Hand-over note: state agency for technical colleges

The agency is about to publish a framework tender for a six-axis collaborative robot arm. Students will use it on benches to load small machine tools, standing beside it without a fence. They want 3,000 arms a year for four years.

What they need:
- 5 kg at the tool flange, gripper included, with the load's centre up to 100 mm beyond the flange.
- With the tool pointing straight down, 750 mm from the base's axis, the flange anywhere from bench level to 300 mm above it.
- Every joint turns at least 150° each way and reaches 180°/s. Repeatability ±0.1 mm.
- At most 28 kg without the gripper; two people lift it.
- Coolant mist and chips: IP54, at 0 to 45 °C.
- If power fails while the arm stands stretched out with its load, the tool may sink 30 mm at most. A technician must be able to free a joint without power.

What it must fit:
- Level bench plates, 200 mm square, with four M8 threads on a 148 mm circle and two 6 mm dowels midway between them. Cables may overhang.
- Tool flange to ISO 9409-1-50-4-M6, with an eight-pin M8 socket beside it (switched 24 V and signals). The colleges' three-finger grippers have their own supply.
- Our existing control cabinet: 48 V DC, 400 W on average, CAN.

The tender gives points for repair. A college technician should change a failed joint in 90 minutes with hand tools, and the colleges want to stock as few kinds of spare joint as possible. The published ceiling is €11,000 an arm, so our works cost has to stay under €6,000.

We have our own turning, milling, grinding and assembly. Outside we can buy castings of every kind, forgings, sheet metal, extrusions, plastic and rubber mouldings, springs, gears, motors and assembled boards.

**Design reasoning**

**What the stretched arm asks of each joint**

I start from reach. With the tool down and its flange 300 mm above the bench, the wrist stands well above the shoulder. I take 408 mm from shoulder to elbow, 376 mm from elbow to wrist, a last sideways step of 102.5 mm and 94 mm down to the flange. The shoulder axis is 122 mm above the bench. The height difference is 300 + 94 − 122 = 272 mm, so in the arm's plane it reaches √(784² − 272²) + 102.5 = 838 mm, to which the sideways steps add a little.

The worst load case is the arm level with the tool turned outward. The load's centre is then √(102.5² + 194²) = 219 mm from the first wrist axis and 1,003 mm from the shoulder. I budget 10 kg for the upper arm with its two joints, 3.7 kg for the forearm, 1.5 kg for each wrist link and 0.5 kg for the tool end. The shoulder carries at most (10×0.204 + 3.7×0.60 + 1.5×0.784 + 1.5×0.887 + 0.5×0.91 + 5×1.003) × 9.81 = 120 N m, the elbow about 50 N m. The first wrist joint carries at most (5×0.219 + 1.5×0.103 + 0.5×0.13) × 9.81 = 13 N m.

**Two joint sizes, not one or six**

Motors in the base with belts would lighten the arm, but a failed drive would mean stripping it. I put motor, gear, brake, encoders and board into each joint, so that a joint is one spare unit.

One size everywhere would be the simplest stock. But a large gear and motor weigh 2.36 kg and a small set 0.67 kg. Three large sets in the wrist add 5.1 kg and some 41 N m, which makes 161 N m at a shoulder gear rated for 140, and the arm passes 28 kg. A third size for the elbow would save mass, at the price of another set of casting tools and another spare. So there are three large joints and three small ones.

Each joint is a T: output at one end, cap at the other, a port at the side that takes the next flange. The upper arm lies 140.5 mm beside the base axis and the forearm steps back 121.5 mm, which leaves 40 mm between the tubes when the elbow folds. A fork at the elbow would keep both in one plane but block that fold.

**Gear, motor and position**

At 1,003 mm, one arcminute of backlash is 0.29 mm at the load, so planetary gears are out. I buy hollow strain wave gears with crossed roller bearings, sizes 25 and 14. They bear 140 and 14 N m as a mean, 204 and 36 N m at peak. With the circular spline as output they give 101:1, so 220°/s asks 3,703 rpm. At 80% efficiency the shoulder needs 120/(101×0.8) = 1.5 N m from a frameless motor that lasts at 2.6. The wrist needs 0.16 of 0.45 N m.

A ring on the rotor serves the motor. An absolute 19-bit ring on the output's wire tube gives the joint's angle; one count is about 0.01 mm at the load. Joint torque sensors would feel contact best, but six of them would add to a works cost that is still open. The boards sense contact from motor current.

**Holding without power**

A friction brake in every joint costs more and adds length. I use a 6 mm sprung pin that drops between the teeth of a plate on the motor shaft. The plate is clamped by greased bronze washers and slips, which spares the gear. At a friction of 0.10 the large clutch holds 2 × 0.10 × 585 N × 16 mm × 101 = 190 N m at the joint.

The pin leaves play, and the tooth count settles how much. If the pin lands on a tooth first, the shaft turns a whole pitch before the next tooth holds it: with four teeth 90°, or 0.89° at the joint. Shoulder, elbow and wrist together then let the load sink (1,003 + 595 + 219) × 0.01555 = 28 mm. Three teeth would give 38 mm. Five would leave a gap that passes in 2.2 ms at full speed, while the pin needs 2.7. The clutch must also catch the fall: at the shoulder the load pulls with 0.8 × 120 = 96 N m, so it slips 0.01555 × 96/(190 − 96) = 0.016 rad, another 16 mm. Before release, a sprung friction brake with a hand release must therefore replace the pin in the three large joints, at the price of length, mass and money. To hold the shoulder without help from the gear's friction it needs at least (120 + 5)/101 = 1.24 N m on the motor shaft, the 5 being for the elbow's own brake. Its size, its hand release and the longer shaft, encoder carrier and cap round it have still to be worked out. A knob on the pin stands through the board, so with the cap off a pull frees the joint. The link must be supported first.

**Couplings a college can undo**

Bolting through the joint would mean opening the gear. Instead hexagon screws stand in the mating piece. Their heads pass through keyholes in the flange, and a twist of 8° or 10° brings them over slots. A thin torque spanner tightens them through a 5 mm gap. Twelve M4 at 4.2 N m give about 5.25 kN each, so at a friction of 0.10 the joint holds 12 × 5,250 × 0.10 × 0.0495 = 310 N m. Ten M3 hold 68 N m in the wrist. The gears' peaks are 204 and 36, but a stop without a ramp can reach 290 and 52. For the large joints that is too close on a guessed friction: their slip must be measured, and the new brakes set below it.

A slit ring covers the gap at each output, and a rubber band over it seals with a lip on the turning housing. The ring is phenolic laminate, which grows with heat about as aluminium does. At the forearm's ends nothing turns, so half shells of PA6 and a plain squeezed band are enough. The upper tube's ends get moulded PC-ABS collars that slide up for the spanner.

**Pieces and how they are made**

Each housing is needed 9,000 times a year. Milling them from solid would waste metal and machine time, so housings, caps and encoder carriers are die cast in A380. That asks for draft, even walls and ribs under the screws. Seats, bores and threads are machined afterwards. The elbow is a hollow bend whose inside no steel core could leave, so it is cast in A356 round a sand core.

The base is a 6061 forging, milled and anodised, with the bench's holes in a 172 mm foot. The output flanges are turned from 7075, the tubes' flanges from 6061. The motor shaft is 42CrMo4, with its bearing seats ground.

The upper tube is 86 × 5 mm. At the collar's O-ring groove, where the wall is down to 3.1 mm, 120 N m gives 120,000 × 41.6/627,000 = 8 MPa; at the gear's peak and with a threefold notch it is 41, of the 97 that 6061-T6 bears in fatigue. Stiffness matters more: the tube's bending lowers the load by about 0.2 mm. The forearm tube is 76 × 4 mm. End flanges are bonded and cross-pinned.

**Wires through the axes**

The joints need less than a full turn each way, so the wires may twist and I need no slip rings. Two power wires and a CAN pair run from board to board through a PTFE-lined tube on each axis, 11.9 mm clear in the large joints and 6.9 mm in the small. They lie loose, so that each takes the turn by itself.

**Building and repairing it**

Rotor, bearings, gear and output go in from the front; brake, encoders and board from behind. Joints are tested singly, then coupled from the base outward, with the wires led on while each coupling stands open. Caps close last. To change a joint, the technician opens the caps, unplugs the bus, rolls off the band and pushes back the ring (at the upper arm, unscrews the collar; at the forearm, takes off the band and shells), takes out the locating screw, loosens the others and twists.

**Check against the brief**

- Payload: met. Shoulder 120 of 140 N m, or 125 with the elbow's brake; first wrist joint 13 of 14, the tightest: 10.7 is the load itself, and the 2 kg budgeted beyond could grow by nearly half.
- Reach: met, at least 838 mm at the worst height, where 750 is asked.
- Travel: met, 175° each way, set in the controller without hard stops. Past 164° of elbow fold the wrist can meet the shoulder, and below level the upper arm can meet the bench; the controller works out both clearances from the joints' angles and stops the arm short. A brake makes the base joint taller, so the wrist meets it sooner: that angle must be worked out again, and stay above 150°.
- Speed: to be tested under load. At 180°/s the motors, with 0.13 N m/A, already make about 0.13 × 317 = 41 V of the 48; at 220°/s it would be 50. If the 7 V left don't drive the 11 A for 1.5 N m, the motors need fewer turns. With the arm stretched, 180°/s at the base or shoulder moves the load at 3.14 × 1.003 = 3.15 m/s, which the limit for working without a fence may forbid.
- 48 V, 400 W average: to be tested on real cycles. Lifting the full load at full reach at 180°/s takes 120 × 3.14/0.8 = 471 W while it lasts. The bus is CAN, as asked. The arm also needs a braking chopper, a delayed two-channel safety relay and a leakage monitor in the cabinet: the agency must be asked whether it has them, and what is missing added.
- Repeatability: to be tested.
- Mass: met, 24 kg with the pins. Each of the three brakes may add (28 − 24)/3 = 1.3 kg, to be weighed; at the elbow that would put 1.3 × 0.408 × 9.81 = 5 N m more on the shoulder, which has 20 to spare.
- IP54 and 0 to 45 °C: to be tested, the lip seals above all. Coolant can crack stressed PC-ABS: the collars must be soaked in it screwed down, and moulded in PBT if they crack.
- Sinking: missed with the pins, at least 28 + 16 = 44 mm. Play alone takes up to 28 of the 30 mm, and the jolt as the pin catches makes the clutch slip. With the brakes only the wrist's pins let the load sink: 219 × 0.01555 = 3.4 mm of play and, as the small clutch holds 2 × 0.10 × 100 N × 9.6 mm × 101 = 19.4 N m against 0.8 × 13 = 10.4, another 3.4 × 10.4/(19.4 − 10.4) = 3.9 mm of slip, 7 mm in all; the fall while they close is to be tested. If power fails in motion without a controlled ramp, the clutch slips and the tool travels further.
- Release without power: met with the pins, after taking off a cap. For the three large joints it is open again until their brakes' hand release is worked out.
- Bench and tool interfaces: met. The foot has four 9 mm holes on 148 mm and two 6 mm dowel holes midway; the flange has four M6 on 50 mm, 63 h8 and 31.5 H7, and beside it the eight-pin M8 socket with switched 24 V.
- Working without a fence: missed. Motor current sees a contact only through the gear's friction, and a fault in a drive board's one processor can leave it unseen. Before release, each drive board needs a second processor that can stop the joint by itself; what it reads, how it cuts the motor off and where it fits on the board have still to be worked out. The model doesn't have these processors or the three brakes yet; its large joints still have the pins. Tests of blows and pinches, and the run-out after a power failure, must set the tool's top speed, which may cost cycle time.
- Joint change in 90 minutes: to be tested. Spare joints: two kinds.
- Works cost: not costed; it must be worked out against the €6,000 before we offer. The die castings, the two joint sizes and the missing torque sensors serve it; the three brakes and six second processors add to it.
- The wires' life under twist is also to be tested.

design.py (build123d, millimetres) builds the pieces and their assembly, and ends with product, the parts list, where each made piece names the folder of its shop programs. Its other words: bodies: what moves as one, the first standing still; joins: how the copies of a body hold; joints: a tree, each at 0 in the pose drawn; stops: copies that meet at the end of a range; couples: gears, screws, belts and cables; springs: their two ends; order: each copy with the way it comes from, and how far; show: about six seconds of the product at work; stands: false if it is held, hung or bolted down; mounted: what a wall, door or bench holds; yearly: how many are made in a year; spec: the ratings, loads, sizes and flows of such a product; drives: what moves each axis; tools: tool points with their payload; unit: two parts of one bought reducer or screw; harnesses: wires and cables with their ends, holds and runs, cut to length; tolerances: datums, sizes and fits that matter, by piece. Part 1 of 3:

FILE: design.py
"""Six-axis collaborative arm, 5 kg payload: three large and three small joint modules, two tubes and an elbow."""
import functools
import math
from collections import namedtuple

from build123d import *


# ---- Axes
SHOULDER_HEIGHT, SHOULDER_OFFSET, UPPER_ARM, ELBOW_OFFSET, FOREARM, WRIST, TOOL = 122, 140.5, 408, 121.5, 376, 102.5, 94
LEAN, DROOP = 14.5, 10
BASE_TURN, TOOL_TURN = 165, 10  # where the two sockets point
TRAVEL = 175  # each way, set in the controller, which also keeps the wrist off the shoulder when the elbow folds past 164
RATIO = 101  # 200 and 202 teeth, flexspline held, circular spline as output


def two_sizes(**table):
    return [namedtuple("Size", table)(*column) for column in zip(*table.values())]


# ---- Joint modules: z along the axis toward the cap, x along the side port, origin where the two cross
LARGE, SMALL = two_sizes(
    name=("Large", "Small"),
    r=(58.5, 39), neck=(57.5, 38), blend=(3, 2.5),  # barrel, side port, fillet between them
    front=(-64.5, -46.5), rim=(46.5, 31), top=(80, 62),  # housing's front, middle of its slanted rim, cap's top
    arch=(33, 19), crown=(5, 3), lid=(4, 2.2),  # height of the arched relief, cap's edge radius and top wall
    port=(68, 48.5), floor=(63, 41.5), window=(16, 12),  # side port's end, its floor, width of its wire window
    face=(-77.5, -61), flange_r=(55, 36), flange_t=(6.5, 8.5), slide_r=(56, 36.7),  # output flange, and the ring that slides over its screws
    bolt=(4, 3), bolts=(12, 10), bolt_r=(49.5, 31.5), bolt_length=(14, 14), eye=(8.6, 6.8), twist=(8, 10),  # keyhole coupling
    bolt_washer=((8, 0.8), (6, 0.5)), link_t=(6.5, 8), head_room=(7.5, 5),  # captive washers; flanges of the links, and the spanner's room behind them
    gear_r=(55, 35), spline_r=(42.5, 25), race_r=(45.5, 27), flex_r=(31.5, 18), hat_r=(40, 24),  # strain wave gear, sizes 25 and 14
    gear_out=(-70.5, -55.5), gear_ring=(-60, -43.5), gear_back=(-36.5, -33), cam=(10, 6),  # its faces and its cam's width
    gear_bolt_r=(51, 32), gear_bolts=(12, 8), gear_screw=(30, 16), bulkhead=(6.5, 5.5),
    out_r=(38.5, 22), out_pairs=(8, 4), out_spread=(22.5, 30), out_screw=(12, 8),  # screws from the flange into the gear
    disc_r=(18, 13), tube_d=(15, 10), bundle=(3.6, 2.4), grommet_hole=(8, 6),  # flange of the wire tube, the tube, the bore that grips its four wires
    hub_r=(11.5, 7), pilot_wall=(1.2, 2),  # that flange's hub; the output flange's wall round the gear
    tube_seal=((15, 24, 5), (10, 14, 3)), face_ring=(66, 37), hub_ring=(21, 12),  # lip seal in the cam; bores of the O-rings at the gear's face and on that hub
    carrier_r=(45, 27), carrier_t=(4, 3), seal=((25, 32, 4), (15, 21, 3)),
    bearing=((25, 37, 7), (15, 24, 5)), rear_bearing=(6.5, 3), shaft_bore=(19, 11), rotor_bore=(28, 17),
    tube_bearing=((15, 21, 4), (10, 15, 4)), bearing_flange=(22.5, 16.5),  # flanged bearing at the output encoder
    keyway=((5, 1.5), (3, 0.7)),  # width and depth of the brake's keyways
    stator_r=(42.5, 25), air_gap_r=(26, 15), stack=((-20, 5), (-18, 0)), winding=(6, 4),  # frameless motor
    deck=(18, 12), deck_t=(5, 4), pin_r=(29, 22), ring_r=(20, 13),  # motor's rear wall, brake pin, encoder rings
    cup_r=(35.5, 24.5), washer_r=(20, 12), tooth=((10, 4), (6, 3)),  # inside of the encoder carrier; slip clutch; brake plate's teeth at root and tip
    post_r=(48, 30.5), posts=((45, 135, 225, 315), (60, 180, 300)), lower_post=(30, 28), upper_post=(20, 12),
    board=(51, 42), board_r=(53, 34.3), grommet_r=(43, 27.5), motor_way=(163, 140), brake_way=(22, 40),
    rated=(140, 14), peak=(204, 36), speed=(220, 230),  # the gears' limits for mean and repeated peak torque, N m; degrees a second
    wave=((0.5, 4.1, 215), (0.25, 3.4, 80)),  # the bearings' wave spring: strip, free height, N as fitted
    disc=((0.8, 2, 1.2, 585), (0.4, 1, 0.6, 100)),  # the clutch's disc spring: sheet, free and fitted height, N as fitted
    circlip=((22.9, 1.2), (13.4, 1)),  # DIN 471 groove and ring
)
SLANT = 14.5  # of the housings' rear rim
FRONT_RIM, RELIEF = 2.5, (0.7, 1.4)  # plain band before the arched relief; the relief's depth there and under the arch
RIM_WALL, SLEEVE, RIB, BOSS_R = 2.8, 3, 1.8, 3.8
DRAFT, CAP_DRAFT, BEAD_DRAFT = 1.5, 2, 0.7
CAP_WALL, BEAD, BEAD_HEIGHT, CAP_LIP, GASKET, GASKET_SQUEEZED = 2.3, 1.5, 7, 1, 2.5, 1.7
GROOVE_PITCH, GROOVE_WIDTH, GROOVE_DEPTH, GROOVES, NAME_PLATE = 6, 2.6, 1.5, 17, (30, 92)
PANEL_R, PANEL_H, PANEL_SLOPE = 33, 1.2, 2.5  # raised middle of the small caps, which their screws' recesses notch
LEAD_IN, FIT, GLUE_GAP = 0.5, 0.04, 0.06  # chamfer; play on diameter
FLANGE_PLAY, STRETCH, SOFT_PRESS = 0.2, 0.2, 0.4  # on diameter: play of a coupling flange; interference of plastic and of silicone
LOCATOR, LOCATOR_LENGTH, LOCATOR_BELOW = 3, 4, 3  # locating screw, below the end of the lip
SLIDE_GAP, SLIDE_LAP, PARKING = 0.5, 1.5, 8  # the sliding ring runs in a recess; pushed to its bottom, it leaves 5 for the spanner
SLIDE_LAND, SLIDE_SLIT = 1.5, 0.5  # its land on the flange, and the slit that lets it open
CATCH, CATCH_H, CATCH_GROOVE = 0.4, 0.6, 0.8  # depth and height of the ring's rib, and the width of its groove in the flange
CLOSE_FIT, PRESS_FIT, TUBE_GLUE_GAP = 0.01, 0.02, 0.03  # on diameter, of what centres the wave generator and the encoder rings
BAND_SIZE, BAND_GAP = 0.98, 1.4  # a free seam band's share of its seat; the gap to the turning housing, which its lip spans
LIP_T, LIP_LEAN, LIP_PRESS = 0.9, 37, 0.4  # that lip's thickness, its angle to the axis, and how far the housing bends it back
CORD, CORD_GROOVE_W, CORD_GROOVE_DEPTH = 1, 1.5, 0.75  # O-rings of the output side: squeezed 25%, grooves filled to 70%
LINER_WALL, LINER_PLAY = 0.5, 0.1  # PTFE in the wire tubes
BOARD_T, TUBE_WALL, DISC_T, DISC_SCREWS, FLAT = 1.6, 1, 2, 6, 0.5
# Heights above the motor's rear wall
STAR_Z, STAR_T, STAR_POINTS, SHAFT_END, CEILING, SHELF, TUBE_END = 1, 1.5, 4, 11, 12, 16, 25
RING_T, RING_HUB, READ_GAP, SET_SCREW_WAYS, SET_SCREW_Z = 2, 3, 0.6, (150, 210), (7.5, 20)  # encoder rings: motor's, output's
READ_HEAD = SHELF - SHAFT_END - READ_GAP
OUT_RING_Z = SHELF + BOARD_T + READ_HEAD + READ_GAP
WAVE_ROOM, BEARING_FLANGE_T, SEAL_WASHER_T = 2.2, 0.8, 0.5
SPRUNG = 0.3  # the springs are drawn this far into what they press
PIN_D, PIN_WAY, PIN_TIP, PIN_TOP, PIN_STROKE, PIN_TAIL, PIN_BOSS_D = 6, 30, 3, 22, 2, 2, 14
SOLENOID_D, SOLENOID_H, SOLENOID_THREAD, KNOB_D, KNOB_H, KNOB_THREAD = 16, 13, 10, 5, 12, 4
SPRING_WIRE, SPRING_D, SPRING_COILS, SPRING_FREE, SPRING_FITTED = 0.35, 3, 8, 8.8, 5.5  # 1.1 N with the pin down, 2.9 N with it pulled in
READER_SCREWS, READER_DEPTH, READER_WAYS = 16, 11, (90, 270)
PILOT, LEAD_SLOT, CLUTCH_RELIEF = 1, 8, 0.8  # step that centres the encoder carrier; slot for the motor's leads; air under the turning clutch

# ---- Links
FOOT_R, FOOT_T, FOOT_BOLT_R, FOOT_FLOOR, FOOT_RELIEF_R = 86, 22, 74, 12, 60
EDGE_BREAK = 0.3  # on the base's edges that a hand reaches
BLOCK_W, BLOCK_H, BLOCK_X, SOCKET_Z, SOCKET_HOLE, SOCKET_SCREWS = 36, 46, 87, 29, 20, 23
EARTH_R, EARTH_WAY, EARTH_SCREW, EARTH_DEPTH, EARTH_WASHER_T, EARTH_LUG_T = 24, 250, 4, 7.6, 0.8, 0.8  # earth point on the base's floor
UPPER_R, UPPER_WALL, UPPER_START, UPPER_SPIGOT = 43, 5, 83, 25  # tube starts this far from each axis
COLLAR_TOP, COLLAR_SCREW_R, COLLAR_SEAT = 96, 47.5, 85.5
COLLAR_RING, COLLAR_RING_Z, COLLAR_GROOVE = (83, 2), 94.5, (41.6, 2.5)  # O-ring under the collar's mouth; its groove's radius and width
SKIRT_GASKET, SKIRT_GASKET_T, SKIRT_GAP = (55.2, 58.2), 1.5, 1  # radii of the foam under the collar's skirt, its thickness free and squeezed
FORE_R, FORE_WALL, FORE_GAP, FORE_SPIGOT = 38, 4, 6, 20
FORE_BAND, FORE_BAND_SIZE = 6.8, 0.978  # free width of the forearm's bands, which their gaps squeeze by 12%; their share of their seat
SHELL_WALL, SHELL_PLAY, SHELL_ARC = 1.1, 0.1, 179  # half shells under those bands
LINK_PIN, LINK_PIN_LENGTH, LINK_PIN_AT = 4, 8, 6.5  # cross pins that clock the bonded flanges, from the tubes' ends
ELBOW_END, ELBOW_CROTCH, ELBOW_WALL, ELBOW_FULL = 68, 4, 5, 2.2
TOOL_R, TOOL_SEAM, TOOL_SHOULDER, TOOL_BORE, TOOL_ROOM, TOOL_LEDGE, TOOL_SOCKET_Z = 38.5, -67, -88, 24, 28, -81.5, -75
TOOL_BOARD_R, TOOL_BOARD_SCREW_R, TOOL_BOARD_SCREWS, TOOL_FLAT = 27, 23.5, (90, 180, 270), 37.5
ISO_SPIGOT, ISO_RECESS, ISO_CIRCLE, ISO_THREAD, ISO_DEPTH = 63, 31.5, 50, 6, 8  # ISO 9409-1-50-4-M6
ISO_SPIGOT_R, ISO_SPIGOT_BAND = ISO_SPIGOT / 2 - 0.01, [-0.026, 0.02]  # together they are 63 h8
CHANGER_R, CHANGER_H, GRIPPER_H, FINGER_R, FINGER_WAY, FINGER_TURN = 36, 16, 97, 33, 66, 58  # bought three-finger gripper

PITCH = {2: 0.4, 2.5: 0.45, 3: 0.5, 4: 0.7, 6: 1, 8: 0.75, 10: 1}  # M8 and M10 are the fine threads of the tool socket and the solenoids
CLEAR = {2: 2.4, 2.5: 2.9, 3: 3.4, 4: 4.5, 6: 6.6, 8: 9}
HEAD = {2: 3.8, 2.5: 4.5, 3: 5.5, 4: 7, 6: 10, 8: 13}
KEY = {2: 1.5, 2.5: 2, 3: 2.5, 4: 3, 6: 5, 8: 6}
UP, DOWN = (Align.CENTER, Align.CENTER, Align.MIN), (Align.CENTER, Align.CENTER, Align.MAX)
FLIP = Rot(180, 0, 0)


# ---- Sketches and features that several pieces share
def tan(angle):
    return math.tan(math.radians(angle))


def polar(r, angle, z=0):
    return r * math.cos(math.radians(angle)), r * math.sin(math.radians(angle)), z


def spaced(count, first=0):
    return [first + 360 * k / count for k in range(count)]


def paired(pairs, spread):
    return [middle + side * spread / 2 for middle in spaced(pairs) for side in (-1, 1)]


def ring_of(r, angles, z=0):
    return [Pos(*polar(r, angle, z)) for angle in angles]


def flipped(places):
    return [place * FLIP for place in places]


def frame(origin, x, z):
    return Plane(origin, x_dir=x, z_dir=z).location


def chamfered(corners):
    """(r, z) corners of a turned section; a third number chamfers that corner."""
    points = []
    for before, corner, after in zip(corners[-1:] + corners, corners, corners[1:] + corners[:1]):
        here = Vector(corner[:2])
        ends = [here + (Vector(other[:2]) - here).normalized() * corner[2] for other in (before, after)] if len(corner) > 2 else [here]
        points += [(end.X, end.Y) for end in ends]
    return points


def section(corners):
    with BuildSketch(Plane.XZ) as sketch:
        with BuildLine():
            Polyline(chamfered(corners), close=True)
        make_face()
    return sketch.sketch


def annulus(inner, outer, z0, z1):
    return [(inner, z0), (outer, z0), (outer, z1), (inner, z1)]


def curved_edges(builder):
    """Where curved faces run into each other."""
    return [edge for edge in builder.edges() if edge.geom_type not in (GeomType.CIRCLE, GeomType.LINE)]


def flatted(d):
    """A round with one flat toward +x, as at the gear's end of the motor shafts."""
    with BuildSketch() as sketch:
        Circle(d / 2)
        with Locations((d - FLAT, 0)):
            Rectangle(d, d, mode=Mode.SUBTRACT)
    return sketch.sketch


def drilled_depth(d, depth):
    return depth + 1.6 * PITCH[d]


@functools.cache
def tapped_room(d, depth):
    core, bottom = (d - PITCH[d]) / 2, drilled_depth(d, depth)
    with BuildPart() as room:
        revolve(section([(0, 0), (d / 2, 0), (d / 2, -depth), (core, -depth), (core, -bottom), (0, -bottom - core * tan(20))]))
    return room.part


def tap(places, d, depth):
    add([place * tapped_room(d, depth) for place in places], mode=Mode.SUBTRACT)


def drill(places, d, depth):
    with Locations(*places):
        Cylinder(d / 2, depth, align=DOWN, mode=Mode.SUBTRACT)


def countersink(places, d, depth):
    drill(places, CLEAR[d], depth)
    with Locations(*places):
        Cone(d / 2, 1.12 * d, 0.62 * d, align=DOWN, mode=Mode.SUBTRACT)  # ISO 10642 head


def bolt_angles(s):
    return spaced(s.bolts, 180 / s.bolts)


def lip(s):
    return s.port - s.floor


def bolt_depth(s):
    return s.bolt_length - s.flange_t + 1.5 * PITCH[s.bolt]


def throat(s):
    """Radius of the opening inside a ring of coupling screws."""
    return s.bolt_r - 5.5


def locator_place(s):
    """The screw is only a key: it stops flush, 0.8 short of the notch's end."""
    return frame((s.neck, 0, lip(s) - LOCATOR_BELOW), (0, 0, 1), (1, 0, 0))


def coupling_seat(s, place):
    """The female half of a coupling: a lip round a floor at z = 0, a ring of threads, and the locating screw toward +x."""
    r, height = s.flange_r, lip(s)
    with BuildPart(mode=Mode.PRIVATE) as recess:
        revolve(section([(0, 0), (r, 0), (r, height - LEAD_IN), (r + LEAD_IN, height), (0, height)]))
    add(place * recess.part, mode=Mode.SUBTRACT)
    tap([place * spot for spot in ring_of(s.bolt_r, bolt_angles(s))], s.bolt, bolt_depth(s))
    drill([place * locator_place(s) * Pos(0, 0, 1)], LOCATOR, s.neck - r + 1.5)


def keyhole_slot(s):
    with BuildSketch() as sketch:
        SlotArc(Edge.make_circle(s.bolt_r, start_angle=0, end_angle=s.twist), CLEAR[s.bolt])
    return sketch.sketch


def locator_notch(s):
    with BuildSketch() as sketch:
        with Locations((s.neck - LOCATOR_LENGTH + 4.2, 0)):
            SlotOverall(10, LOCATOR + 0.1)
    return sketch.sketch


def keyholes(s, z, thickness):
    """The male half of a coupling, in a flange whose face is at z: screw heads pass the eyes, and a twist brings them over the slots."""
    with BuildSketch(Plane.XY.offset(z)) as holes:
        add([keyhole_slot(s).rotate(Axis.Z, angle) for angle in bolt_angles(s)])
        with Locations(*ring_of(s.bolt_r, [angle + s.twist for angle in bolt_angles(s)])):
            Circle(s.eye / 2)
    extrude(holes.sketch, thickness, dir=(0, 0, 1), mode=Mode.SUBTRACT)
    extrude(Pos(0, 0, z) * locator_notch(s), lip(s) - 1, mode=Mode.SUBTRACT)


# ---- Housing and cap
def rim_plane(s, above=0):
    return Plane(Pos(0, 0, s.rim) * Rot(0, -SLANT, 0)).offset(above)


def port_seat(s):
    return frame((s.floor, 0, 0), (0, 0, 1), (1, 0, 0))


def brim_r(s):
    return s.post_r + s.bolt + 1


@functools.cache
def housing_skin(s):
    with BuildPart() as relief:
        start, end = s.front + FRONT_RIM, s.front + s.arch + 2
        revolve(section(annulus(s.r - RELIEF[1], s.r + 1, s.front - 1, end)))
        with BuildSketch(Plane.XZ):
            with BuildLine():  # long toward the back, steep toward the port
                crest = (0.05 * s.r, s.front + s.arch)
                back = TangentArc(crest, (-s.r - 2, start + 2), tangent=(-1, 0))
                fore = TangentArc(crest, (s.r - 5, s.front), tangent=(1, 0))
                Polyline(fore @ 1, (-s.r - 2, s.front), back @ 1)
            make_face()
        extrude(amount=s.r + 2, both=True, mode=Mode.INTERSECT)
        chamfer([edge for edge in curved_edges(relief) if math.hypot((edge @ 0.5).X, (edge @ 0.5).Y) < s.r], 1.8)
        revolve(section([(s.r + 0.5, start - 0.5), (s.r + 0.5, end), (s.r - RELIEF[1], end), (s.r - RELIEF[0], start + RELIEF[0])]), mode=Mode.INTERSECT)
    with BuildPart() as skin:
        with Locations((0, 0, s.front)):
            Cylinder(s.r, s.top - s.front, align=UP, rotation=(0, 0, 180))
        with Locations(frame((0, 0, 0), (0, 0, 1), (1, 0, 0))):
            Cylinder(s.neck, s.port, align=UP)
        fillet(curved_edges(skin), s.blend)
        split(bisect_by=rim_plane(s), keep=Keep.BOTTOM)
        add(relief.part, mode=Mode.SUBTRACT)
    return skin.part


def motor_room_profile(s):
    """From the front: recess for the sliding ring, gear, bearing carrier, stator, its winding, rear bearing."""
    park, gear, seat = s.slide_r + SLIDE_GAP, s.gear_r + 0.3, s.bearing[1] / 2
    step, wall, shoulder = s.gear_back + s.carrier_t, s.deck - s.deck_t, s.rear_bearing + s.bearing[2] + WAVE_ROOM
    return [(0, s.front), (park, s.front), (park, s.front + PARKING), (gear, s.front + PARKING, LEAD_IN), (gear, s.gear_back),
            (s.carrier_r, s.gear_back, LEAD_IN), (s.carrier_r, step), (s.stator_r, step, LEAD_IN), (s.stator_r, s.stack[1]),
            (s.stator_r - 1, s.stack[1]), (s.stator_r - 1.5, wall, 1), (seat + 3.5, wall, 1), (seat + 3, s.rear_bearing),
            (seat, s.rear_bearing, LEAD_IN), (seat, shoulder), (seat - 2.5, shoulder), (seat - 2.5, s.deck), (0, s.deck)]


def rib_sections(r, angles, top, bottom, width, draft):
    """The inner ends of radial ribs, which thicken downward."""
    root = width / 2 + (top - bottom) * tan(draft)
    with BuildSketch(Plane.YZ.offset(r)) as rib:
        Polygon((-root, bottom), (root, bottom), (width / 2, top), (-width / 2, top), align=None)
    return [rib.sketch.face().rotate(Axis.Z, angle) for angle in angles]


@functools.cache
def rear_room(s):
    """Behind and round the motor's sleeve, less the ribs under the posts."""
    low, high = s.gear_back + s.bulkhead, s.rim + s.r * tan(SLANT) + 1
    mouth, sleeve = s.r - RIM_WALL, s.stator_r + SLEEVE
    with BuildPart() as room:
        revolve(section([(0, s.deck), (sleeve, s.deck), (sleeve + (s.deck - low) * tan(DRAFT), low, 0.8),
                         (mouth - (high - low) * tan(1.1), low, 0.6), (mouth, high), (0, high)]))
        extrude(rib_sections(sleeve - 2, s.posts, s.deck, low, s.bolt + 3, 1), 14, mode=Mode.SUBTRACT)
    return room.part


@functools.cache
def port_room(s, stock=0):
    """The pockets of the port's floor, between spokes, two rings and the screw bosses."""
    depth, mouth = s.floor - 8, s.flange_r - 1.5
    spread = depth * tan(DRAFT)
    with BuildPart() as wheel:
        Cone(mouth - spread, mouth, depth, align=DOWN)
        for r in (s.window / 2 + 2, 0.62 * s.bolt_r):
            revolve(section([(r - RIB / 2, 0), (r + RIB / 2, 0), (r + RIB / 2 + spread, -depth), (r - RIB / 2 - spread, -depth)]), mode=Mode.SUBTRACT)
        extrude(rib_sections(s.window / 2 + 2, bolt_angles(s), 0, -depth, RIB, DRAFT), s.bolt_r - s.window / 2, mode=Mode.SUBTRACT)
        with Locations(*ring_of(s.bolt_r - s.bolt / 2 - 1.5 + BOSS_R, bolt_angles(s))):
            Cone(BOSS_R + spread, BOSS_R, depth, align=DOWN, mode=Mode.SUBTRACT)
        if s is LARGE:  # webs from the bosses to the wall
            extrude(rib_sections(s.bolt_r, bolt_angles(s), 0, -depth, 2 * BOSS_R - 1.5, DRAFT), 6, mode=Mode.SUBTRACT)
        if stock:
            extrude(wheel.faces().group_by(Axis.Z)[-1], stock)
    with BuildPart() as room:
        add(port_seat(s) * wheel.part)
        Cylinder(s.r, 2 * s.r, rotation=(0, 0, 180), mode=Mode.SUBTRACT)
    return room.part


def wire_window(s):
    """In the port's floor, from its middle toward the cap."""
    with BuildSketch() as sketch:
        with Locations((0.3 * s.bolt_r, 0)):
            SlotCenterToCenter(0.6 * s.bolt_r, s.window)
    return sketch.sketch


def through_threads(s):
    """The port screws whose threads run out into the housing: the two nearest the cap, and in the large one the two nearest the gear."""
    ends = (0, 180) if s is LARGE else (0,)
    return [port_seat(s) * place for place in ring_of(s.bolt_r, [end + side * bolt_angles(s)[0] for end in ends for side in (-1, 1)])]


def window_depth(s):
    return s.floor - s.r + 6


def lead_slot(s, inner, outer):
    with BuildSketch() as sketch:
        SlotArc(Edge.make_line(polar(inner, s.motor_way), polar(outer, s.motor_way)), LEAD_SLOT)
    return sketch.sketch


def make_housing(s):
    with BuildPart() as housing:
        add(housing_skin(s))
        add([rear_room(s), port_room(s)], mode=Mode.SUBTRACT)
        revolve(section(motor_room_profile(s)), mode=Mode.SUBTRACT)
        revolve(section(annulus(s.cup_r - FIT / 2, brim_r(s) + 0.3, s.deck - PILOT, s.deck)), mode=Mode.SUBTRACT)
        drill([Pos(0, 0, s.deck)], 2 * s.washer_r + 2, CLUTCH_RELIEF)
        extrude(Pos(0, 0, s.deck) * lead_slot(s, s.stator_r - 2, s.stator_r + 4), s.deck - s.stack[1] - 2, dir=(0, 0, -1), mode=Mode.SUBTRACT)
        coupling_seat(s, port_seat(s))
        drill(through_threads(s), s.bolt, bolt_depth(s) + 3)
        extrude(port_seat(s) * wire_window(s), -window_depth(s), mode=Mode.SUBTRACT)
        tap(flipped(ring_of(s.gear_bolt_r, spaced(s.gear_bolts), s.gear_back)), s.bolt, s.bulkhead + 2)
        tap(ring_of(s.post_r, s.posts, s.deck - PILOT), s.bolt, 7)
    return housing.part


def cap_boss_z(s):
    return s.board + BOARD_T + s.upper_post


def cap_seat_z(s):
    return cap_boss_z(s) + 2.5


def cap_ledge(s):
    return s.top - PANEL_H * (s is SMALL)


def cap_panel(r, z):
    with Locations((0, 0, z)):
        Cone(r, r - PANEL_SLOPE, PANEL_H, align=UP)


@functools.cache
def cap_skin(s):
    low, ledge = s.rim - s.r * tan(SLANT) - 3, cap_ledge(s)
    with BuildPart() as bead:
        with Locations((0, 0, low)):
            Cone(s.r + BEAD + (s.rim - low) * tan(BEAD_DRAFT), s.r + BEAD - (s.top - s.rim) * tan(BEAD_DRAFT), s.top - low, align=UP)
        split(bisect_by=rim_plane(s, BEAD_HEIGHT), keep=Keep.BOTTOM)
        chamfer(bead.edges().filter_by(GeomType.ELLIPSE), 2.2)
    with BuildPart() as skin:
        with Locations((0, 0, low)):
            Cone(s.r, s.r - (ledge - low) * tan(CAP_DRAFT), ledge - low, align=UP)
        fillet(skin.edges().sort_by(Axis.Z)[-1], s.crown)
        if s is SMALL:
            cap_panel(PANEL_R, ledge)
        add(bead.part)
        split(bisect_by=rim_plane(s, -CAP_LIP), keep=Keep.TOP)
    return skin.part


@functools.cache
def cap_room(s):
    low, eaves, ceiling = s.rim - s.r * tan(SLANT) - 3, cap_ledge(s) - s.lid, s.top - s.lid
    with BuildPart() as rebate:
        with Locations((0, 0, low)):
            Cylinder(s.r + 0.35, s.top - low, align=UP)
        split(bisect_by=rim_plane(s, GASKET_SQUEEZED), keep=Keep.BOTTOM)
    with BuildPart() as room:
        with Locations((0, 0, low)):
            Cone(s.r - CAP_WALL, s.r - CAP_WALL - (eaves - low) * tan(CAP_DRAFT), eaves - low, align=UP)
        fillet(room.edges().sort_by(Axis.Z)[-1], 1.5)
        if s is SMALL:
            cap_panel(PANEL_R - 1, eaves)
        with Locations(*ring_of(s.post_r + 1, s.posts, ceiling)):
            Cone(s.bolt + 3, s.bolt + 3.5, ceiling - cap_boss_z(s), align=DOWN, mode=Mode.SUBTRACT)
            Cone(s.bolt + 3.1, s.bolt + 4.1, 1, align=DOWN, mode=Mode.SUBTRACT)
        add(rebate.part)
    return room.part


def make_cap(s):
    with BuildPart() as grooves:
        with BuildSketch(Plane.XZ):
            with Locations((0, s.top - GROOVE_DEPTH / 2)), GridLocations(GROOVE_PITCH, 0, GROOVES, 1):
                Trapezoid(GROOVE_WIDTH, GROOVE_DEPTH, 80, rotation=180)
        extrude(amount=s.r, both=True)
        with Locations((0, 0, s.top)):
            Box(*NAME_PLATE, 4 * GROOVE_DEPTH, mode=Mode.SUBTRACT)
    seat = cap_seat_z(s)
    with BuildPart() as cap:
        add(cap_skin(s))
        add(cap_room(s), mode=Mode.SUBTRACT)
        if s is LARGE:
            add(grooves.part, mode=Mode.SUBTRACT)
        with Locations(*ring_of(s.post_r, s.posts, seat)):
            Cone(HEAD[s.bolt] / 2 + 0.3, HEAD[s.bolt] / 2 + 0.7, s.top - seat, align=UP, mode=Mode.SUBTRACT)
            Cone(CLEAR[s.bolt] / 2, CLEAR[s.bolt] / 2 + 0.2, 2.5, align=DOWN, mode=Mode.SUBTRACT)
    return cap.part


def gasket_radii(s):
    """Half axes of the outer and the inner edge."""
    return [(r / math.cos(math.radians(SLANT)), r) for r in (s.r - 0.1, s.r - 3.2)]


def make_cap_gasket(s):
    outer, inner = gasket_radii(s)
    with BuildPart() as gasket:
        with BuildSketch():
            Ellipse(*outer)
            Ellipse(*inner, mode=Mode.SUBTRACT)
        extrude(amount=GASKET)
    return gasket.part


# ---- Output side of a module
def out_angles(s):
    return paired(s.out_pairs, s.out_spread)


def disc_screws(s, z=0):
    return ring_of(s.disc_r - 3.5, spaced(DISC_SCREWS), z)


def output_flange_profile(s):
    bore, back, hub = s.hub_r, s.face + s.flange_t, s.spline_r + s.pilot_wall
    end = max(back + 1, s.gear_out + 2)
    return [(bore, s.face + DISC_T, 0.3), (s.disc_r + 0.1, s.face + DISC_T), (s.disc_r + 0.1, s.face, 0.3),
            (s.flange_r - FLANGE_PLAY / 2, s.face, LEAD_IN), (s.flange_r - FLANGE_PLAY / 2, back, 0.3), (hub, back), (hub, end),
            (s.spline_r, end, LEAD_IN), (s.spline_r, s.gear_out), (bore, s.gear_out)]


def catch_groove(s):
    """Radius, and the heights of the two flanks, of the groove for the sliding ring's rib."""
    middle = s.face + lip(s) + CATCH_H / 2
    return s.flange_r - FLANGE_PLAY / 2 - CATCH, middle - CATCH_GROOVE / 2, middle + CATCH_GROOVE / 2


def face_groove_r(s):
    """Middle of the O-ring's groove under the circular spline, inside its screws."""
    return (s.face_ring + CORD) / 2


def make_output_flange(s):
    (root, below, above), groove = catch_groove(s), face_groove_r(s)
    with BuildPart() as flange:
        revolve(section(output_flange_profile(s)))
        revolve(section(annulus(root, s.flange_r, below, above)), mode=Mode.SUBTRACT)
        revolve(section(annulus(groove - CORD_GROOVE_W / 2, groove + CORD_GROOVE_W / 2, s.gear_out - CORD_GROOVE_DEPTH, s.gear_out)), mode=Mode.SUBTRACT)
        keyholes(s, s.face, s.flange_t)
        drill(ring_of(s.out_r, out_angles(s), s.gear_out), CLEAR[s.bolt], s.gear_out - s.face)
        drill(ring_of(s.out_r, out_angles(s), s.face + s.bolt + 0.2), 2 * s.bolt, s.bolt + 0.2)
        drill(disc_screws(s, s.gear_out), 2, s.gear_out - s.face)
    return flange.part


def tube_flange_profile(s):
    bore, hub = (s.tube_d - CLOSE_FIT + TUBE_GLUE_GAP) / 2, s.hub_r - FIT / 2
    return [(bore, s.face), (s.disc_r, s.face), (s.disc_r, s.face + DISC_T, 0.4), (hub, s.face + DISC_T), (hub, s.gear_out, 0.3), (bore, s.gear_out, 0.3)]


def hub_ring_z(s):
    return (s.face + DISC_T + s.gear_out) / 2


def hub_groove(s):
    """Radius, and the heights of its two flanks."""
    return s.hub_r - CORD_GROOVE_DEPTH, hub_ring_z(s) - CORD_GROOVE_W / 2, hub_ring_z(s) + CORD_GROOVE_W / 2


def make_tube_flange(s):
    root, below, above = hub_groove(s)
    with BuildPart() as flange:
        revolve(section(tube_flange_profile(s)))
        revolve(section(annulus(root, s.hub_r, below, above)), mode=Mode.SUBTRACT)
        countersink(flipped(disc_screws(s, s.face)), 2, DISC_T)
    return flange.part


def make_sleeve(inner, outer, z0, z1):
    with BuildPart() as sleeve:
        revolve(section(annulus(inner, outer, z0, z1)))
    return sleeve.part


def make_wire_tube(s):
    """Guards the wires, and carries the output's angle to the rear. It is ground, and its bond cures while it stands in its bearing"""
    return make_sleeve(s.tube_d / 2 - TUBE_WALL, (s.tube_d - CLOSE_FIT) / 2, s.face + LINER_WALL, s.deck + TUBE_END)


def liner_radii(s):
    """Bore, outside and flares."""
    outer = s.tube_d / 2 - TUBE_WALL - LINER_PLAY / 2
    return outer - LINER_WALL, outer, s.tube_d / 2 - 0.2


def make_tube_liner(s):
    """Flared over both ends of the wire tube, so that the wires meet neither its bore nor its edges"""
    (bore, outer, flare), start, end = liner_radii(s), s.face + LINER_WALL, s.deck + TUBE_END
    with BuildPart() as liner:
        revolve(section([(bore, s.face, 0.4), (flare, s.face), (flare, start), (outer, start),
                         (outer, end), (flare, end), (flare, end + LINER_WALL), (bore, end + LINER_WALL, 0.4)]))
    return liner.part


def sliding_ring_profile(s):
    """A rib with a lead-in, a land on the flange, and a bore that passes over the gear. The laminate grows with heat as aluminium does."""
    land, start, end = s.flange_r - FLANGE_PLAY / 2, s.face + lip(s), s.front + SLIDE_LAP
    bore = max(land, s.gear_r + 0.2)
    return [(land - CATCH, start, 0.3), (s.slide_r, start), (s.slide_r, end, 0.3), (bore, end), (bore, start + SLIDE_LAND + 1),
            (land, start + SLIDE_LAND), (land, start + CATCH_H), (land - CATCH, start + CATCH_H)]


def make_sliding_ring(s):
    """Slit, it needs no press fit: it snaps into the flange's groove, and the band keeps it shut. With the band off, tweezers spread the slit and it slides back."""
    with BuildPart() as ring:
        revolve(section(sliding_ring_profile(s)))
        with Locations((0, 0, s.face)):
            Box(s.r, SLIDE_SLIT, -s.face, align=(Align.MAX, Align.CENTER, Align.MIN), mode=Mode.SUBTRACT)
    return ring.part


def seam_band_profile(s):
    bore, outer, foot, root, tip = round(BAND_SIZE * s.slide_r, 1), s.neck + 0.3, s.face + lip(s), s.front - BAND_GAP, s.front + LIP_PRESS
    edge, (across, down, _) = bore + (tip - root) * tan(LIP_LEAN), polar(LIP_T, LIP_LEAN)
    return [(bore, foot), (outer, foot), (outer, root, 0.3), (bore + across + down * tan(LIP_LEAN), root), (edge + across, tip - down), (edge, tip), (bore, root)]


def make_seam_band(s):
    """Seals as a V-ring does: its greased lip runs on the housing's milled front, and pushes its foot onto the next link.
    It is drawn at its free size, so that it reaches into that front and into the ring that it is stretched over."""
    with BuildPart() as band:
        revolve(section(seam_band_profile(s)))
    return band.part


# ---- Motor, brake and encoders
def front_bearing(s):
    return s.gear_back + s.seal[2] + 1


def cam_face(s):
    return s.gear_out + 1.5


def shaft_start(s):
    """Behind the seal in the cam's mouth."""
    return cam_face(s) + s.tube_seal[2]


def cam_shoulder(s):
    return shaft_start(s) + s.cam + 3.5


def clutch_top(s):
    return s.deck + 2 * STAR_Z + STAR_T


def circlip_z(s):
    return clutch_top(s) + s.disc[2]


def circlip_groove(s):
    """Radius, and the heights of its two flanks."""
    return s.circlip[0] / 2, circlip_z(s) - 0.1, circlip_z(s) + s.circlip[1]


def shaft_end_d(s):
    return s.bearing[0] - 1


def motor_shaft_profile(s):
    bore, seat, rotor = s.shaft_bore / 2, (s.bearing[0] + 0.01) / 2, (s.rotor_bore - FIT) / 2
    cam, end = (shaft_end_d(s) + PRESS_FIT) / 2, (shaft_end_d(s) - CLOSE_FIT) / 2
    start, collar, stop = shaft_start(s), front_bearing(s) + s.bearing[2], s.deck + SHAFT_END
    groove, below, above = circlip_groove(s)
    return [(bore, start), (cam, start, 0.3), (cam, cam_shoulder(s)), (seat, cam_shoulder(s), 0.2), (seat, collar), (rotor, collar),
            (rotor, s.stack[0] - 2), (rotor + 1.2, s.stack[0] - 2), (rotor + 1.2, s.stack[0]), (rotor, s.stack[0]),
            (rotor, s.rear_bearing, 0.3), (seat, s.rear_bearing), (seat, s.deck), (end, s.deck),
            (end, below), (groove, below), (groove, above), (end, above), (end, stop, 0.3), (bore, stop)]


def keyway_places(s):
    """On the floors of the two opposed keyways, at the shoulder; x runs to the shaft's end."""
    return [Rot(0, 0, angle) * frame((shaft_end_d(s) / 2 - s.keyway[1], 0, s.deck), (0, 0, 1), (1, 0, 0)) for angle in spaced(2)]


def make_motor_shaft(s):
    with BuildPart() as shaft:
        revolve(section(motor_shaft_profile(s)))
        with Locations((shaft_end_d(s) / 2 - FLAT, 0, s.gear_out)):  # drives the wave generator
            Box(2, s.bearing[0], cam_shoulder(s) - s.gear_out, align=(Align.MIN, Align.CENTER, Align.MIN), mode=Mode.SUBTRACT)
        with BuildSketch(*keyway_places(s)):  # drive the friction washers
            SlotCenterPoint((SHAFT_END / 2, 0), (0, 0), s.keyway[0])
        extrude(amount=3, mode=Mode.SUBTRACT)
    return shaft.part


def o_ring(s):
    """Bore and cord."""
    return (85, 1.5) if s is LARGE else (51, 1)


def bearing_carrier_profile(s):
    nose, back, seat, seal = s.gear_back - 1.5, s.gear_back + s.carrier_t, s.bearing[1] / 2, s.seal[1] / 2
    rim, pilot, end = s.carrier_r - CLOSE_FIT, s.hat_r - CLOSE_FIT / 2, front_bearing(s) + s.bearing[2]
    groove_r, groove_z = o_ring(s)[0] / 2, s.gear_back + 0.8 * o_ring(s)[1]
    return [(seal, nose, LEAD_IN), (pilot, nose, LEAD_IN), (pilot, s.gear_back), (groove_r, s.gear_back), (groove_r, groove_z), (rim, groove_z),
            (rim, back, LEAD_IN), (seat + 3, back), (seat + 3, end, LEAD_IN), (seat, end, LEAD_IN), (seat, front_bearing(s)),
            (seal - 1, front_bearing(s)), (seal - 1, nose + s.seal[2]), (seal, nose + s.seal[2])]


def make_bearing_carrier(s):
    with BuildPart() as carrier:
        revolve(section(bearing_carrier_profile(s)))
    return carrier.part


def star_corners(s):
    """x, y and corner radius of the brake plate's outline."""
    root, tip, (wide, narrow) = s.washer_r, s.pin_r + 1, s.tooth
    flank = [(tip, narrow / 2, 1), (root, wide / 2, 1.5), (root, root * tan(90 / STAR_POINTS), 1)]
    tooth = [*[(x, -y, radius) for x, y, radius in flank[::-1]], *flank]
    return [(*tuple(Vector(x, y).rotate(Axis.Z, angle))[:2], radius) for angle in spaced(STAR_POINTS) for x, y, radius in tooth]


def star_bore(s):
    return shaft_end_d(s) + 0.2


def make_brake_plate(s):
    """At top speed a gap between its teeth takes 3.0 and 2.8 ms to pass; the spring needs 2.7 to drive the pin from a tooth's top to its stop."""
    with BuildPart() as plate:
        with BuildSketch() as star:
            Polygon(*[corner[:2] for corner in star_corners(s)], align=None)
            for x, y, radius in star_corners(s):
                fillet(star.vertices().sort_by_distance((x, y, 0))[0], radius)
            Circle(star_bore(s) / 2, mode=Mode.SUBTRACT)
        extrude(amount=STAR_T)
    return plate.part


def washer_tab(s):
    """Width of a friction washer's tabs, and the radius that they reach in to."""
    width, depth = s.keyway
    return width - 0.1, shaft_end_d(s) / 2 - depth + 0.1


def make_friction_washer(s):
    width, reach = washer_tab(s)
    with BuildPart() as washer:
        with BuildSketch():
            Circle(s.washer_r)
            Circle(star_bore(s) / 2, mode=Mode.SUBTRACT)
            with PolarLocations(reach, 2):
                Rectangle(3, width, align=(Align.MIN, Align.CENTER))
        extrude(amount=STAR_Z)
    return washer.part


def make_brake_spring():
    return make_sleeve(SPRING_D / 2 - SPRING_WIRE, SPRING_D / 2, 0, SPRING_FITTED)


def encoder_carrier_profile(s):
    seat, brim, inner = s.deck - PILOT, s.board - s.lower_post, s.cup_r
    bore, ceiling, shelf = (s.tube_bearing[1] - CLOSE_FIT) / 2, s.deck + CEILING, s.deck + SHELF  # the tube's bearing is pressed in until its flange lies on the shelf
    return [(inner, seat, 0.3), (brim_r(s), seat), (brim_r(s) - 0.2, brim), (inner + 2.2, brim, 0.5), (inner + 1.8, shelf, 0.8), (bore, shelf),
            (bore, ceiling), (inner - 0.9, ceiling), (inner - 0.4, s.deck + 1), (inner, s.deck + 1)]


def pin_place(s):
    return Rot(0, 0, PIN_WAY) * Pos(s.pin_r, 0, s.deck)


def pin_boss(s):
    """Holds the solenoid's nose right down to the brake plate. Outside the cup it stands on the brim."""
    r, brim = PIN_BOSS_D / 2, s.board - s.lower_post - s.deck
    with BuildPart() as outside:
        with Locations(pin_place(s) * Pos(0, 0, brim)):
            Cone(r + 1, r + 0.5, SHELF - brim, align=UP)
        Cylinder(s.cup_r, s.board, align=UP, mode=Mode.SUBTRACT)
    with BuildPart() as boss:
        with BuildSketch(pin_place(s) * Pos(0, 0, CEILING)):
            SlotCenterPoint((r, 0), (0, 0), PIN_BOSS_D + 0.6)
        extrude(amount=PIN_TIP - CEILING, taper=2)
        Cylinder(s.cup_r + 1, s.board, align=UP, mode=Mode.INTERSECT)
        add(outside.part)
    return boss.part


def reader_places(s):
    """On the carrier's shelf, each over the edge of the rings; the first looks down through a window, the second up."""
    return [Rot(0, 0, angle) * Pos(s.ring_r - 2, 0, s.deck + SHELF) for angle in READER_WAYS]


def reader_screws(s):
    return [place * Pos(3, side * READER_SCREWS / 2) for place in reader_places(s) for side in (-1, 1)]


def reader_window(s):
    with BuildSketch() as sketch:
        with Locations(Rot(0, 0, READER_WAYS[0]) * Pos(s.ring_r - 2, 0)):
            RectangleRounded(5, 9, 1.6)
    return sketch.sketch


def make_encoder_carrier(s):
    brim = s.board - s.lower_post
    with BuildPart() as carrier:
        revolve(section(encoder_carrier_profile(s)))
        add(pin_boss(s))
        with Locations((s.cup_r + 2.8, 0, s.deck)):  # way for the bus wires
            Box(s.r, 2 * s.r, 2 * SHELF, align=(Align.MIN, Align.CENTER, Align.CENTER), mode=Mode.SUBTRACT)
        extrude(Pos(0, 0, brim) * lead_slot(s, s.cup_r + 6.8, s.r), 5, dir=(0, 0, -1), mode=Mode.SUBTRACT)
        extrude(Pos(0, 0, s.deck + CEILING) * reader_window(s), SHELF - CEILING, mode=Mode.SUBTRACT)
        drill(ring_of(s.post_r, s.posts, brim), CLEAR[s.bolt], 5)
        drill([pin_place(s) * Pos(0, 0, SHELF)], SOLENOID_THREAD, SHELF + PILOT)
        drill(reader_screws(s), 2, SHELF - CEILING)
    return carrier.part


# ---- Boards
def grommet_places(s):
    return [Pos(0, 0), Pos(s.grommet_r, 0)]


def board_notches(s):
    """Angle and width of the notches through which the leads come up."""
    return [(s.motor_way, 8), (s.brake_way, 5), *[(angle, 6) for angle in READER_WAYS]]


def board_sockets(s):
    """Where each connector stands; its x points away from its grommet, or toward its notch. Only the large board has J9, the wrist's fused outlet."""
    edge, far = s.board_r - 10.5, 0.7 * s.board_r
    port = Pos(s.grommet_r, 0)
    return {"J1": Rot(0, 0, 235 if s is LARGE else 195) * Pos(far - 2 * (s is LARGE), 0), "J3": Rot(0, 0, 265) * Pos(14, 0),
            "J2": port * Rot(0, 0, 225) * Pos(far, 0), "J4": port * Rot(0, 0, 262) * Pos(13, 0),
            "J5": Rot(0, 0, s.motor_way) * Pos(edge - (9 if s is LARGE else 2), 0),
            "J6": Rot(0, 0, s.brake_way) * Pos(edge, 0) if s is LARGE else Rot(0, 0, 48) * Pos(edge + 0.5, 0),
            "J7": Rot(0, 0, READER_WAYS[0]) * Pos(edge, 0), "J8": Rot(0, 0, READER_WAYS[1]) * Pos(edge, 0), "J9": Rot(0, 0, 203) * Pos(far - 2, 0)}


TOOL_LINES = ["GND", "+24V", "IO1", "IO2", "IO3", "IO4", "AI1", "AI2"]
TOOL_SOCKETS = {"J1": Rot(0, 0, 155) * Pos(14, 0), "J2": Rot(0, 0, 215) * Pos(15, 0), "J3": Rot(0, 0, 60) * Pos(14, 0)}


def make_drive_board(s):
    with BuildPart() as board:
        with BuildSketch():
            Circle(s.board_r)
            for angle, width in board_notches(s):
                SlotArc(Edge.make_line(polar(s.board_r - 1, angle), polar(s.board_r + 5, angle)), width, mode=Mode.SUBTRACT)
            with Locations(*grommet_places(s)):
                Circle(s.grommet_hole / 2, mode=Mode.SUBTRACT)
            with Locations(*ring_of(s.post_r, s.posts)):
                Circle(s.bolt / 2 + 0.1, mode=Mode.SUBTRACT)
            with Locations(polar(s.pin_r, PIN_WAY)):
                Circle(KNOB_D / 2 + 0.5, mode=Mode.SUBTRACT)
        extrude(amount=BOARD_T)
    return board.part


def make_tool_board():
    with BuildPart() as board:
        Cylinder(TOOL_BOARD_R, BOARD_T, align=UP)
        drill(ring_of(TOOL_BOARD_SCREW_R, TOOL_BOARD_SCREWS, BOARD_T), 2.2, BOARD_T)
    return board.part


# ---- Base
BASE_SEAT = Pos(0, 0, SHOULDER_HEIGHT + LARGE.face) * Rot(0, 0, 180)
SOCKET = frame((BLOCK_X, 0, SOCKET_Z), (0, 1, 0), (1, 0, 0))
FOOT_BOLTS, FOOT_DOWELS = ring_of(FOOT_BOLT_R, spaced(4, 45), FOOT_T), ring_of(FOOT_BOLT_R, (90, 270), FOOT_T)
EARTH = Pos(*polar(EARTH_R, EARTH_WAY, FOOT_FLOOR))
SOCKET_HOLES = list(GridLocations(SOCKET_SCREWS, SOCKET_SCREWS, 2, 2))


def base_outline():
    """A round with the socket's block toward +x."""
    with BuildSketch() as sketch:
        Circle(LARGE.neck)
        Rectangle(BLOCK_X, BLOCK_W, align=(Align.MIN, Align.CENTER))
        fillet(sketch.vertices().group_by(Axis.X)[0], 10)
    return sketch.sketch


def foot_outline():
    with BuildSketch() as sketch:
        with BuildLine():
            rim = CenterArc((0, 0), FOOT_R, 26, 308)
            Polyline(rim @ 1, (BLOCK_X, -BLOCK_W / 2), (BLOCK_X, BLOCK_W / 2), rim @ 0)
        make_face()
    return sketch.sketch


def make_base():
    floor = BASE_SEAT.position.Z
    with BuildPart() as base:
        extrude(foot_outline(), FOOT_T, dir=(0, 0, 1))
        drill(FOOT_BOLTS, CLEAR[8], FOOT_T)
        drill(FOOT_DOWELS, 6, FOOT_T)
        chamfer(base.edges().filter_by(Plane.XY), EDGE_BREAK)
        extrude(Pos(0, 0, EDGE_BREAK) * base_outline(), BLOCK_H - EDGE_BREAK)
        chamfer(base.edges().group_by(Axis.Z)[-1], EDGE_BREAK)
        Cylinder(LARGE.neck, floor + lip(LARGE), align=UP)
        coupling_seat(LARGE, BASE_SEAT)
        drill([Pos(0, 0, floor)], 2 * throat(LARGE), floor - FOOT_FLOOR)
        drill([Pos(0, 0, 1)], 2 * FOOT_RELIEF_R, 1)  # it stands on its rim
        drill([SOCKET], SOCKET_HOLE, BLOCK_X - 35)
        tap([SOCKET * hole for hole in SOCKET_HOLES], 3, 7)
        tap([EARTH], EARTH_SCREW, EARTH_DEPTH)
    return base.part


# ---- Upper arm, elbow and forearm
COLLAR_SCREWS = paired(4, 30)  # these alone go in dry, with a nylon patch on the thread, to spare the PC-ABS


def waist_r(s):
    return s.bolt_r - 6.5


def arm_flange_profile(s, tube_r, wall, start, spigot, shoulder_r):
    """Keyhole flange, room for heads and spanner, shoulder, and the spigot that is bonded into the tube"""
    waist, seat, z = waist_r(s), tube_r - wall - GLUE_GAP, start - s.floor
    bore, heads = min(waist, tube_r - wall) - 5, s.link_t + s.head_room
    upper = [(shoulder_r, heads), (shoulder_r, z), (seat, z)] if shoulder_r else [(seat, heads)]
    return [(bore, 0, LEAD_IN), (s.flange_r - FLANGE_PLAY / 2, 0, LEAD_IN), (s.flange_r - FLANGE_PLAY / 2, s.link_t), (waist, s.link_t), (waist, heads),
            *upper, (seat, z + spigot, 1), (bore, z + spigot, LEAD_IN)]


UPPER_FLANGE = arm_flange_profile(LARGE, UPPER_R, UPPER_WALL - 0.5, UPPER_START, UPPER_SPIGOT, COLLAR_SCREW_R + 2.5)
FORE_SHOULDER = 2.5  # lies inside the tube's end
FORE_FLANGE = arm_flange_profile(SMALL, FORE_R, FORE_WALL - 0.5, SMALL.port + FORE_GAP + FORE_SHOULDER, FORE_SPIGOT, SMALL.flange_r - 0.2)
UPPER_LENGTH, FORE_LENGTH = UPPER_ARM - 2 * UPPER_START, FOREARM - ELBOW_END - SMALL.port - 2 * FORE_GAP


def cross_pin(r, z):
    """On a tube's surface, in line with the flanges' locating notches."""
    return frame((r, 0, z), (0, 0, 1), (1, 0, 0))


def tube_pins(r, length):
    return [cross_pin(r, z) for z in (LINK_PIN_AT, length - LINK_PIN_AT)]


UPPER_PIN, FORE_PIN = cross_pin(UPPER_R, UPPER_START - LARGE.floor + LINK_PIN_AT), cross_pin(FORE_R, lip(SMALL) + FORE_GAP + LINK_PIN_AT)  # from the flanges' faces
UPPER_PIN_HOLE, FORE_PIN_HOLE = UPPER_R - UPPER_FLANGE[0][0] + 1, FORE_R - FORE_FLANGE[0][0] + 1  # through to the bore


def make_upper_flange():
    with BuildPart() as flange:
        revolve(section(UPPER_FLANGE))
        keyholes(LARGE, 0, LARGE.link_t)
        drill([UPPER_PIN], LINK_PIN, UPPER_PIN_HOLE)
        drill(ring_of(COLLAR_SCREW_R, COLLAR_SCREWS, UPPER_START - LARGE.floor), 2, 7)
    return flange.part


def make_forearm_flange():
    with BuildPart() as flange:
        revolve(section(FORE_FLANGE))
        keyholes(SMALL, 0, SMALL.link_t)
        drill([FORE_PIN], LINK_PIN, FORE_PIN_HOLE)
    return flange.part


def tube_profile(r, wall, length, steps):
    """A tube with both ends bored alike; steps: (radius, depth) from the mouth inward."""
    end, z = [], 0
    for radius, depth in steps:
        end, z = end + [(radius, z, 0.3), (radius, depth)], depth
    end.append((r - wall, z))
    return [(r, 0), (r, length), *[(p[0], length - p[1], *p[2:]) for p in end], *end[::-1]]


UPPER_TUBE = tube_profile(UPPER_R, UPPER_WALL, UPPER_LENGTH, [(UPPER_R - UPPER_WALL + 0.5, UPPER_SPIGOT + 1)])
FORE_TUBE = tube_profile(FORE_R, FORE_WALL, FORE_LENGTH, [(SMALL.flange_r, FORE_SHOULDER), (FORE_R - FORE_WALL + 0.5, FORE_SHOULDER + FORE_SPIGOT + 1)])

def collar_grooves():
    """Radius, and the heights of the two flanks, of each O-ring's groove in the upper tube."""
    (r, width), z = COLLAR_GROOVE, COLLAR_RING_Z - UPPER_START
    return [(r, middle - width / 2, middle + width / 2) for middle in (z, UPPER_LENGTH - z)]


def make_upper_tube():
    with BuildPart() as tube:
        revolve(section(UPPER_TUBE))
        for r, z0, z1 in collar_grooves():
            revolve(section(annulus(r, UPPER_R, z0, z1)), mode=Mode.SUBTRACT)
        drill(tube_pins(UPPER_R, UPPER_LENGTH), LINK_PIN, UPPER_WALL)
    return tube.part


def make_forearm_tube():
    with BuildPart() as tube:
        revolve(section(FORE_TUBE))
        drill(tube_pins(FORE_R, FORE_LENGTH), LINK_PIN, FORE_WALL)
    return tube.part


COLLAR_FOOT = LARGE.port + SKIRT_GAP


def collar_room():
    with BuildPart() as room:
        revolve(section([(0, COLLAR_FOOT), (LARGE.r - 3, COLLAR_FOOT), (LARGE.r - 3.3, LARGE.port + 8), (COLLAR_SCREW_R + 2.8, UPPER_START),
                         (UPPER_R + 3.3, UPPER_START + 6), (UPPER_R + 0.23, COLLAR_TOP - 3), (UPPER_R + 0.17, COLLAR_TOP), (0, COLLAR_TOP)]))
        with Locations(*ring_of(COLLAR_SCREW_R + 0.3, COLLAR_SCREWS, UPPER_START)):
            Cone(3.9, 4.1, COLLAR_TOP - UPPER_START - 1, align=UP, mode=Mode.SUBTRACT)
    return room.part


def make_collar():
    """Slides up the tube for the spanner. Screwed down, it seals on an O-ring at its mouth and on foam under its skirt."""
    skirt, neck = (LARGE.r - 0.3, LARGE.port + 9), (UPPER_R + 3.5, COLLAR_TOP)
    with BuildPart() as collar:
        with BuildSketch(Plane.XZ):
            with BuildLine():
                Polyline(skirt, (LARGE.r, COLLAR_FOOT), (0, COLLAR_FOOT), (0, COLLAR_TOP), neck)
                RadiusArc(skirt, neck, 36)
            make_face()
        revolve()
        add(collar_room(), mode=Mode.SUBTRACT)
        with Locations(*ring_of(COLLAR_SCREW_R + 0.3, COLLAR_SCREWS, COLLAR_SEAT)):
            Cone(2.35, 2.5, COLLAR_TOP - COLLAR_SEAT, align=UP, mode=Mode.SUBTRACT)
        drill(ring_of(COLLAR_SCREW_R, COLLAR_SCREWS, COLLAR_SEAT), CLEAR[2], COLLAR_SEAT - UPPER_START)
    return collar.part


def make_collar_gasket():
    return make_sleeve(*SKIRT_GASKET, 0, SKIRT_GASKET_T)


def make_forearm_band():
    return make_sleeve(round(FORE_BAND_SIZE * (SMALL.flange_r - FLANGE_PLAY / 2), 1), FORE_R + 0.3, -FORE_BAND / 2, FORE_BAND / 2)


SHELL_R, SHELL_H = SMALL.flange_r - FLANGE_PLAY / 2, SMALL.head_room - SHELL_PLAY


def make_forearm_shell():
    """Two close the spanner's groove and carry the band. The web stands on the groove's floor, over the screw heads, and the rib between two of them"""
    floor, inner, lean = waist_r(SMALL), SHELL_R - SHELL_WALL, SHELL_H * tan(BEAD_DRAFT)
    with BuildPart() as shell:
        revolve(section([(floor, 0), (SHELL_R, 0), (SHELL_R - lean, SHELL_H), (inner + lean, SHELL_H, 0.3), (inner, SHELL_WALL, 0.4),
                         (floor, SHELL_WALL, 0.3)]).rotate(Axis.Z, -SHELL_ARC / 2), revolution_arc=SHELL_ARC)
        extrude(rib_sections(floor + 1, [0], SHELL_H - 1, SHELL_WALL, 0.9, 1), inner - floor - 0.7)
    return shell.part


# The elbow's origin is where the forearm's centre line (+x) meets the third axis (z).
ELBOW_SEATS = [frame((0, 0, -ELBOW_OFFSET - LARGE.face), (-1, 0, 0), (0, 0, -1)), frame((ELBOW_END - lip(SMALL), 0, 0), (0, 0, 1), (1, 0, 0))]
ELBOW_PIVOT = Vector(LARGE.neck + ELBOW_CROTCH, 0, -SMALL.neck - ELBOW_CROTCH)


@functools.cache
def elbow_body(wall=0, past=0):
    """A reducing bend, lofted through circles that fan out from the crotch, with a straight piece at each end."""
    wide, high = 2 * LARGE.neck + ELBOW_CROTCH, 2 * SMALL.neck + ELBOW_CROTCH
    with BuildPart() as body:
        for angle in range(0, 91, 15):
            c, n, _ = polar(1, angle)
            reach = ((abs(c) / wide) ** ELBOW_FULL + (n / high) ** ELBOW_FULL) ** (-1 / ELBOW_FULL)
            with BuildSketch(Plane(ELBOW_PIVOT + Vector(-c, 0, n) * (reach + ELBOW_CROTCH) / 2, x_dir=(c, 0, -n), z_dir=(n, 0, c))):
                Circle((reach - ELBOW_CROTCH) / 2 - wall)
        loft()
        ends = body.faces().filter_by(GeomType.PLANE).sort_by(Axis.X)
        extrude(ends[0], ELBOW_PIVOT.Z - ELBOW_SEATS[0].position.Z + lip(LARGE) + past)
        extrude(ends[-1], ELBOW_END - ELBOW_PIVOT.X + past)
    return body.part


def elbow_ring(s, height):
    """The thick ring that takes a coupling's threads."""
    with BuildPart() as ring:
        revolve(section([(throat(s), height), (s.neck - 2, height), (s.neck - 2, -bolt_depth(s) - 5), (throat(s), -bolt_depth(s) - 3)]))
    return ring.part


def make_elbow():
    with BuildPart() as elbow:
        add(elbow_body())
        add(elbow_body(ELBOW_WALL, 1), mode=Mode.SUBTRACT)
        for s, seat in zip((LARGE, SMALL), ELBOW_SEATS):
            add(seat * elbow_ring(s, 0))
        for s, seat in zip((LARGE, SMALL), ELBOW_SEATS):
            coupling_seat(s, seat)
    return elbow.part


# ---- Tool end, in the last module's coordinates
TOOL_SCREWS = ring_of(SMALL.bolt_r, spaced(SMALL.bolts)[1:])  # none over the socket
ISO_HOLES, ISO_DOWEL = ring_of(ISO_CIRCLE / 2, spaced(4, 45)), Pos(ISO_CIRCLE / 2, 0)
TOOL_FACE, TOOL_SOCKET = Pos(0, 0, -TOOL) * FLIP, frame((TOOL_FLAT, 0, TOOL_SOCKET_Z), (0, 1, 0), (1, 0, 0))
TOOL_RING = [(TOOL_BORE, TOOL_SEAM - 2), (TOOL_ROOM - FIT / 2, TOOL_SEAM - 2, LEAD_IN), (TOOL_ROOM - FIT / 2, TOOL_SEAM), (TOOL_R, TOOL_SEAM, 0.3),
             (TOOL_R, SMALL.face + lip(SMALL), 0.3), (SMALL.flange_r, SMALL.face + lip(SMALL), LEAD_IN), (SMALL.flange_r, SMALL.face), (TOOL_BORE, SMALL.face, LEAD_IN)]
TOOL_BODY = [(0, 6 - TOOL), (ISO_RECESS / 2, 6 - TOOL), (ISO_RECESS / 2, -TOOL, LEAD_IN), (ISO_SPIGOT_R, -TOOL, LEAD_IN), (ISO_SPIGOT_R, TOOL_SHOULDER),
             (TOOL_R, TOOL_SHOULDER, 1), (TOOL_R, TOOL_SEAM, 0.3), (TOOL_ROOM, TOOL_SEAM, LEAD_IN), (TOOL_ROOM, TOOL_LEDGE),
             (TOOL_BOARD_SCREW_R - 2.5, TOOL_LEDGE), (TOOL_BOARD_SCREW_R - 2.5, TOOL_LEDGE - 3.5), (0, TOOL_LEDGE - 3.5)]


def make_tool_ring():
    with BuildPart() as ring:
        revolve(section(TOOL_RING))
        drill(ring_of(SMALL.bolt_r, bolt_angles(SMALL), SMALL.face), SMALL.bolt, SMALL.face - TOOL_SEAM)
        drill([Pos(0, 0, SMALL.face) * locator_place(SMALL) * Pos(0, 0, 1)], LOCATOR, LOCATOR_LENGTH)
        countersink([Pos(0, 0, SMALL.face) * place for place in TOOL_SCREWS], 2.5, SMALL.face - TOOL_SEAM)
    return ring.part
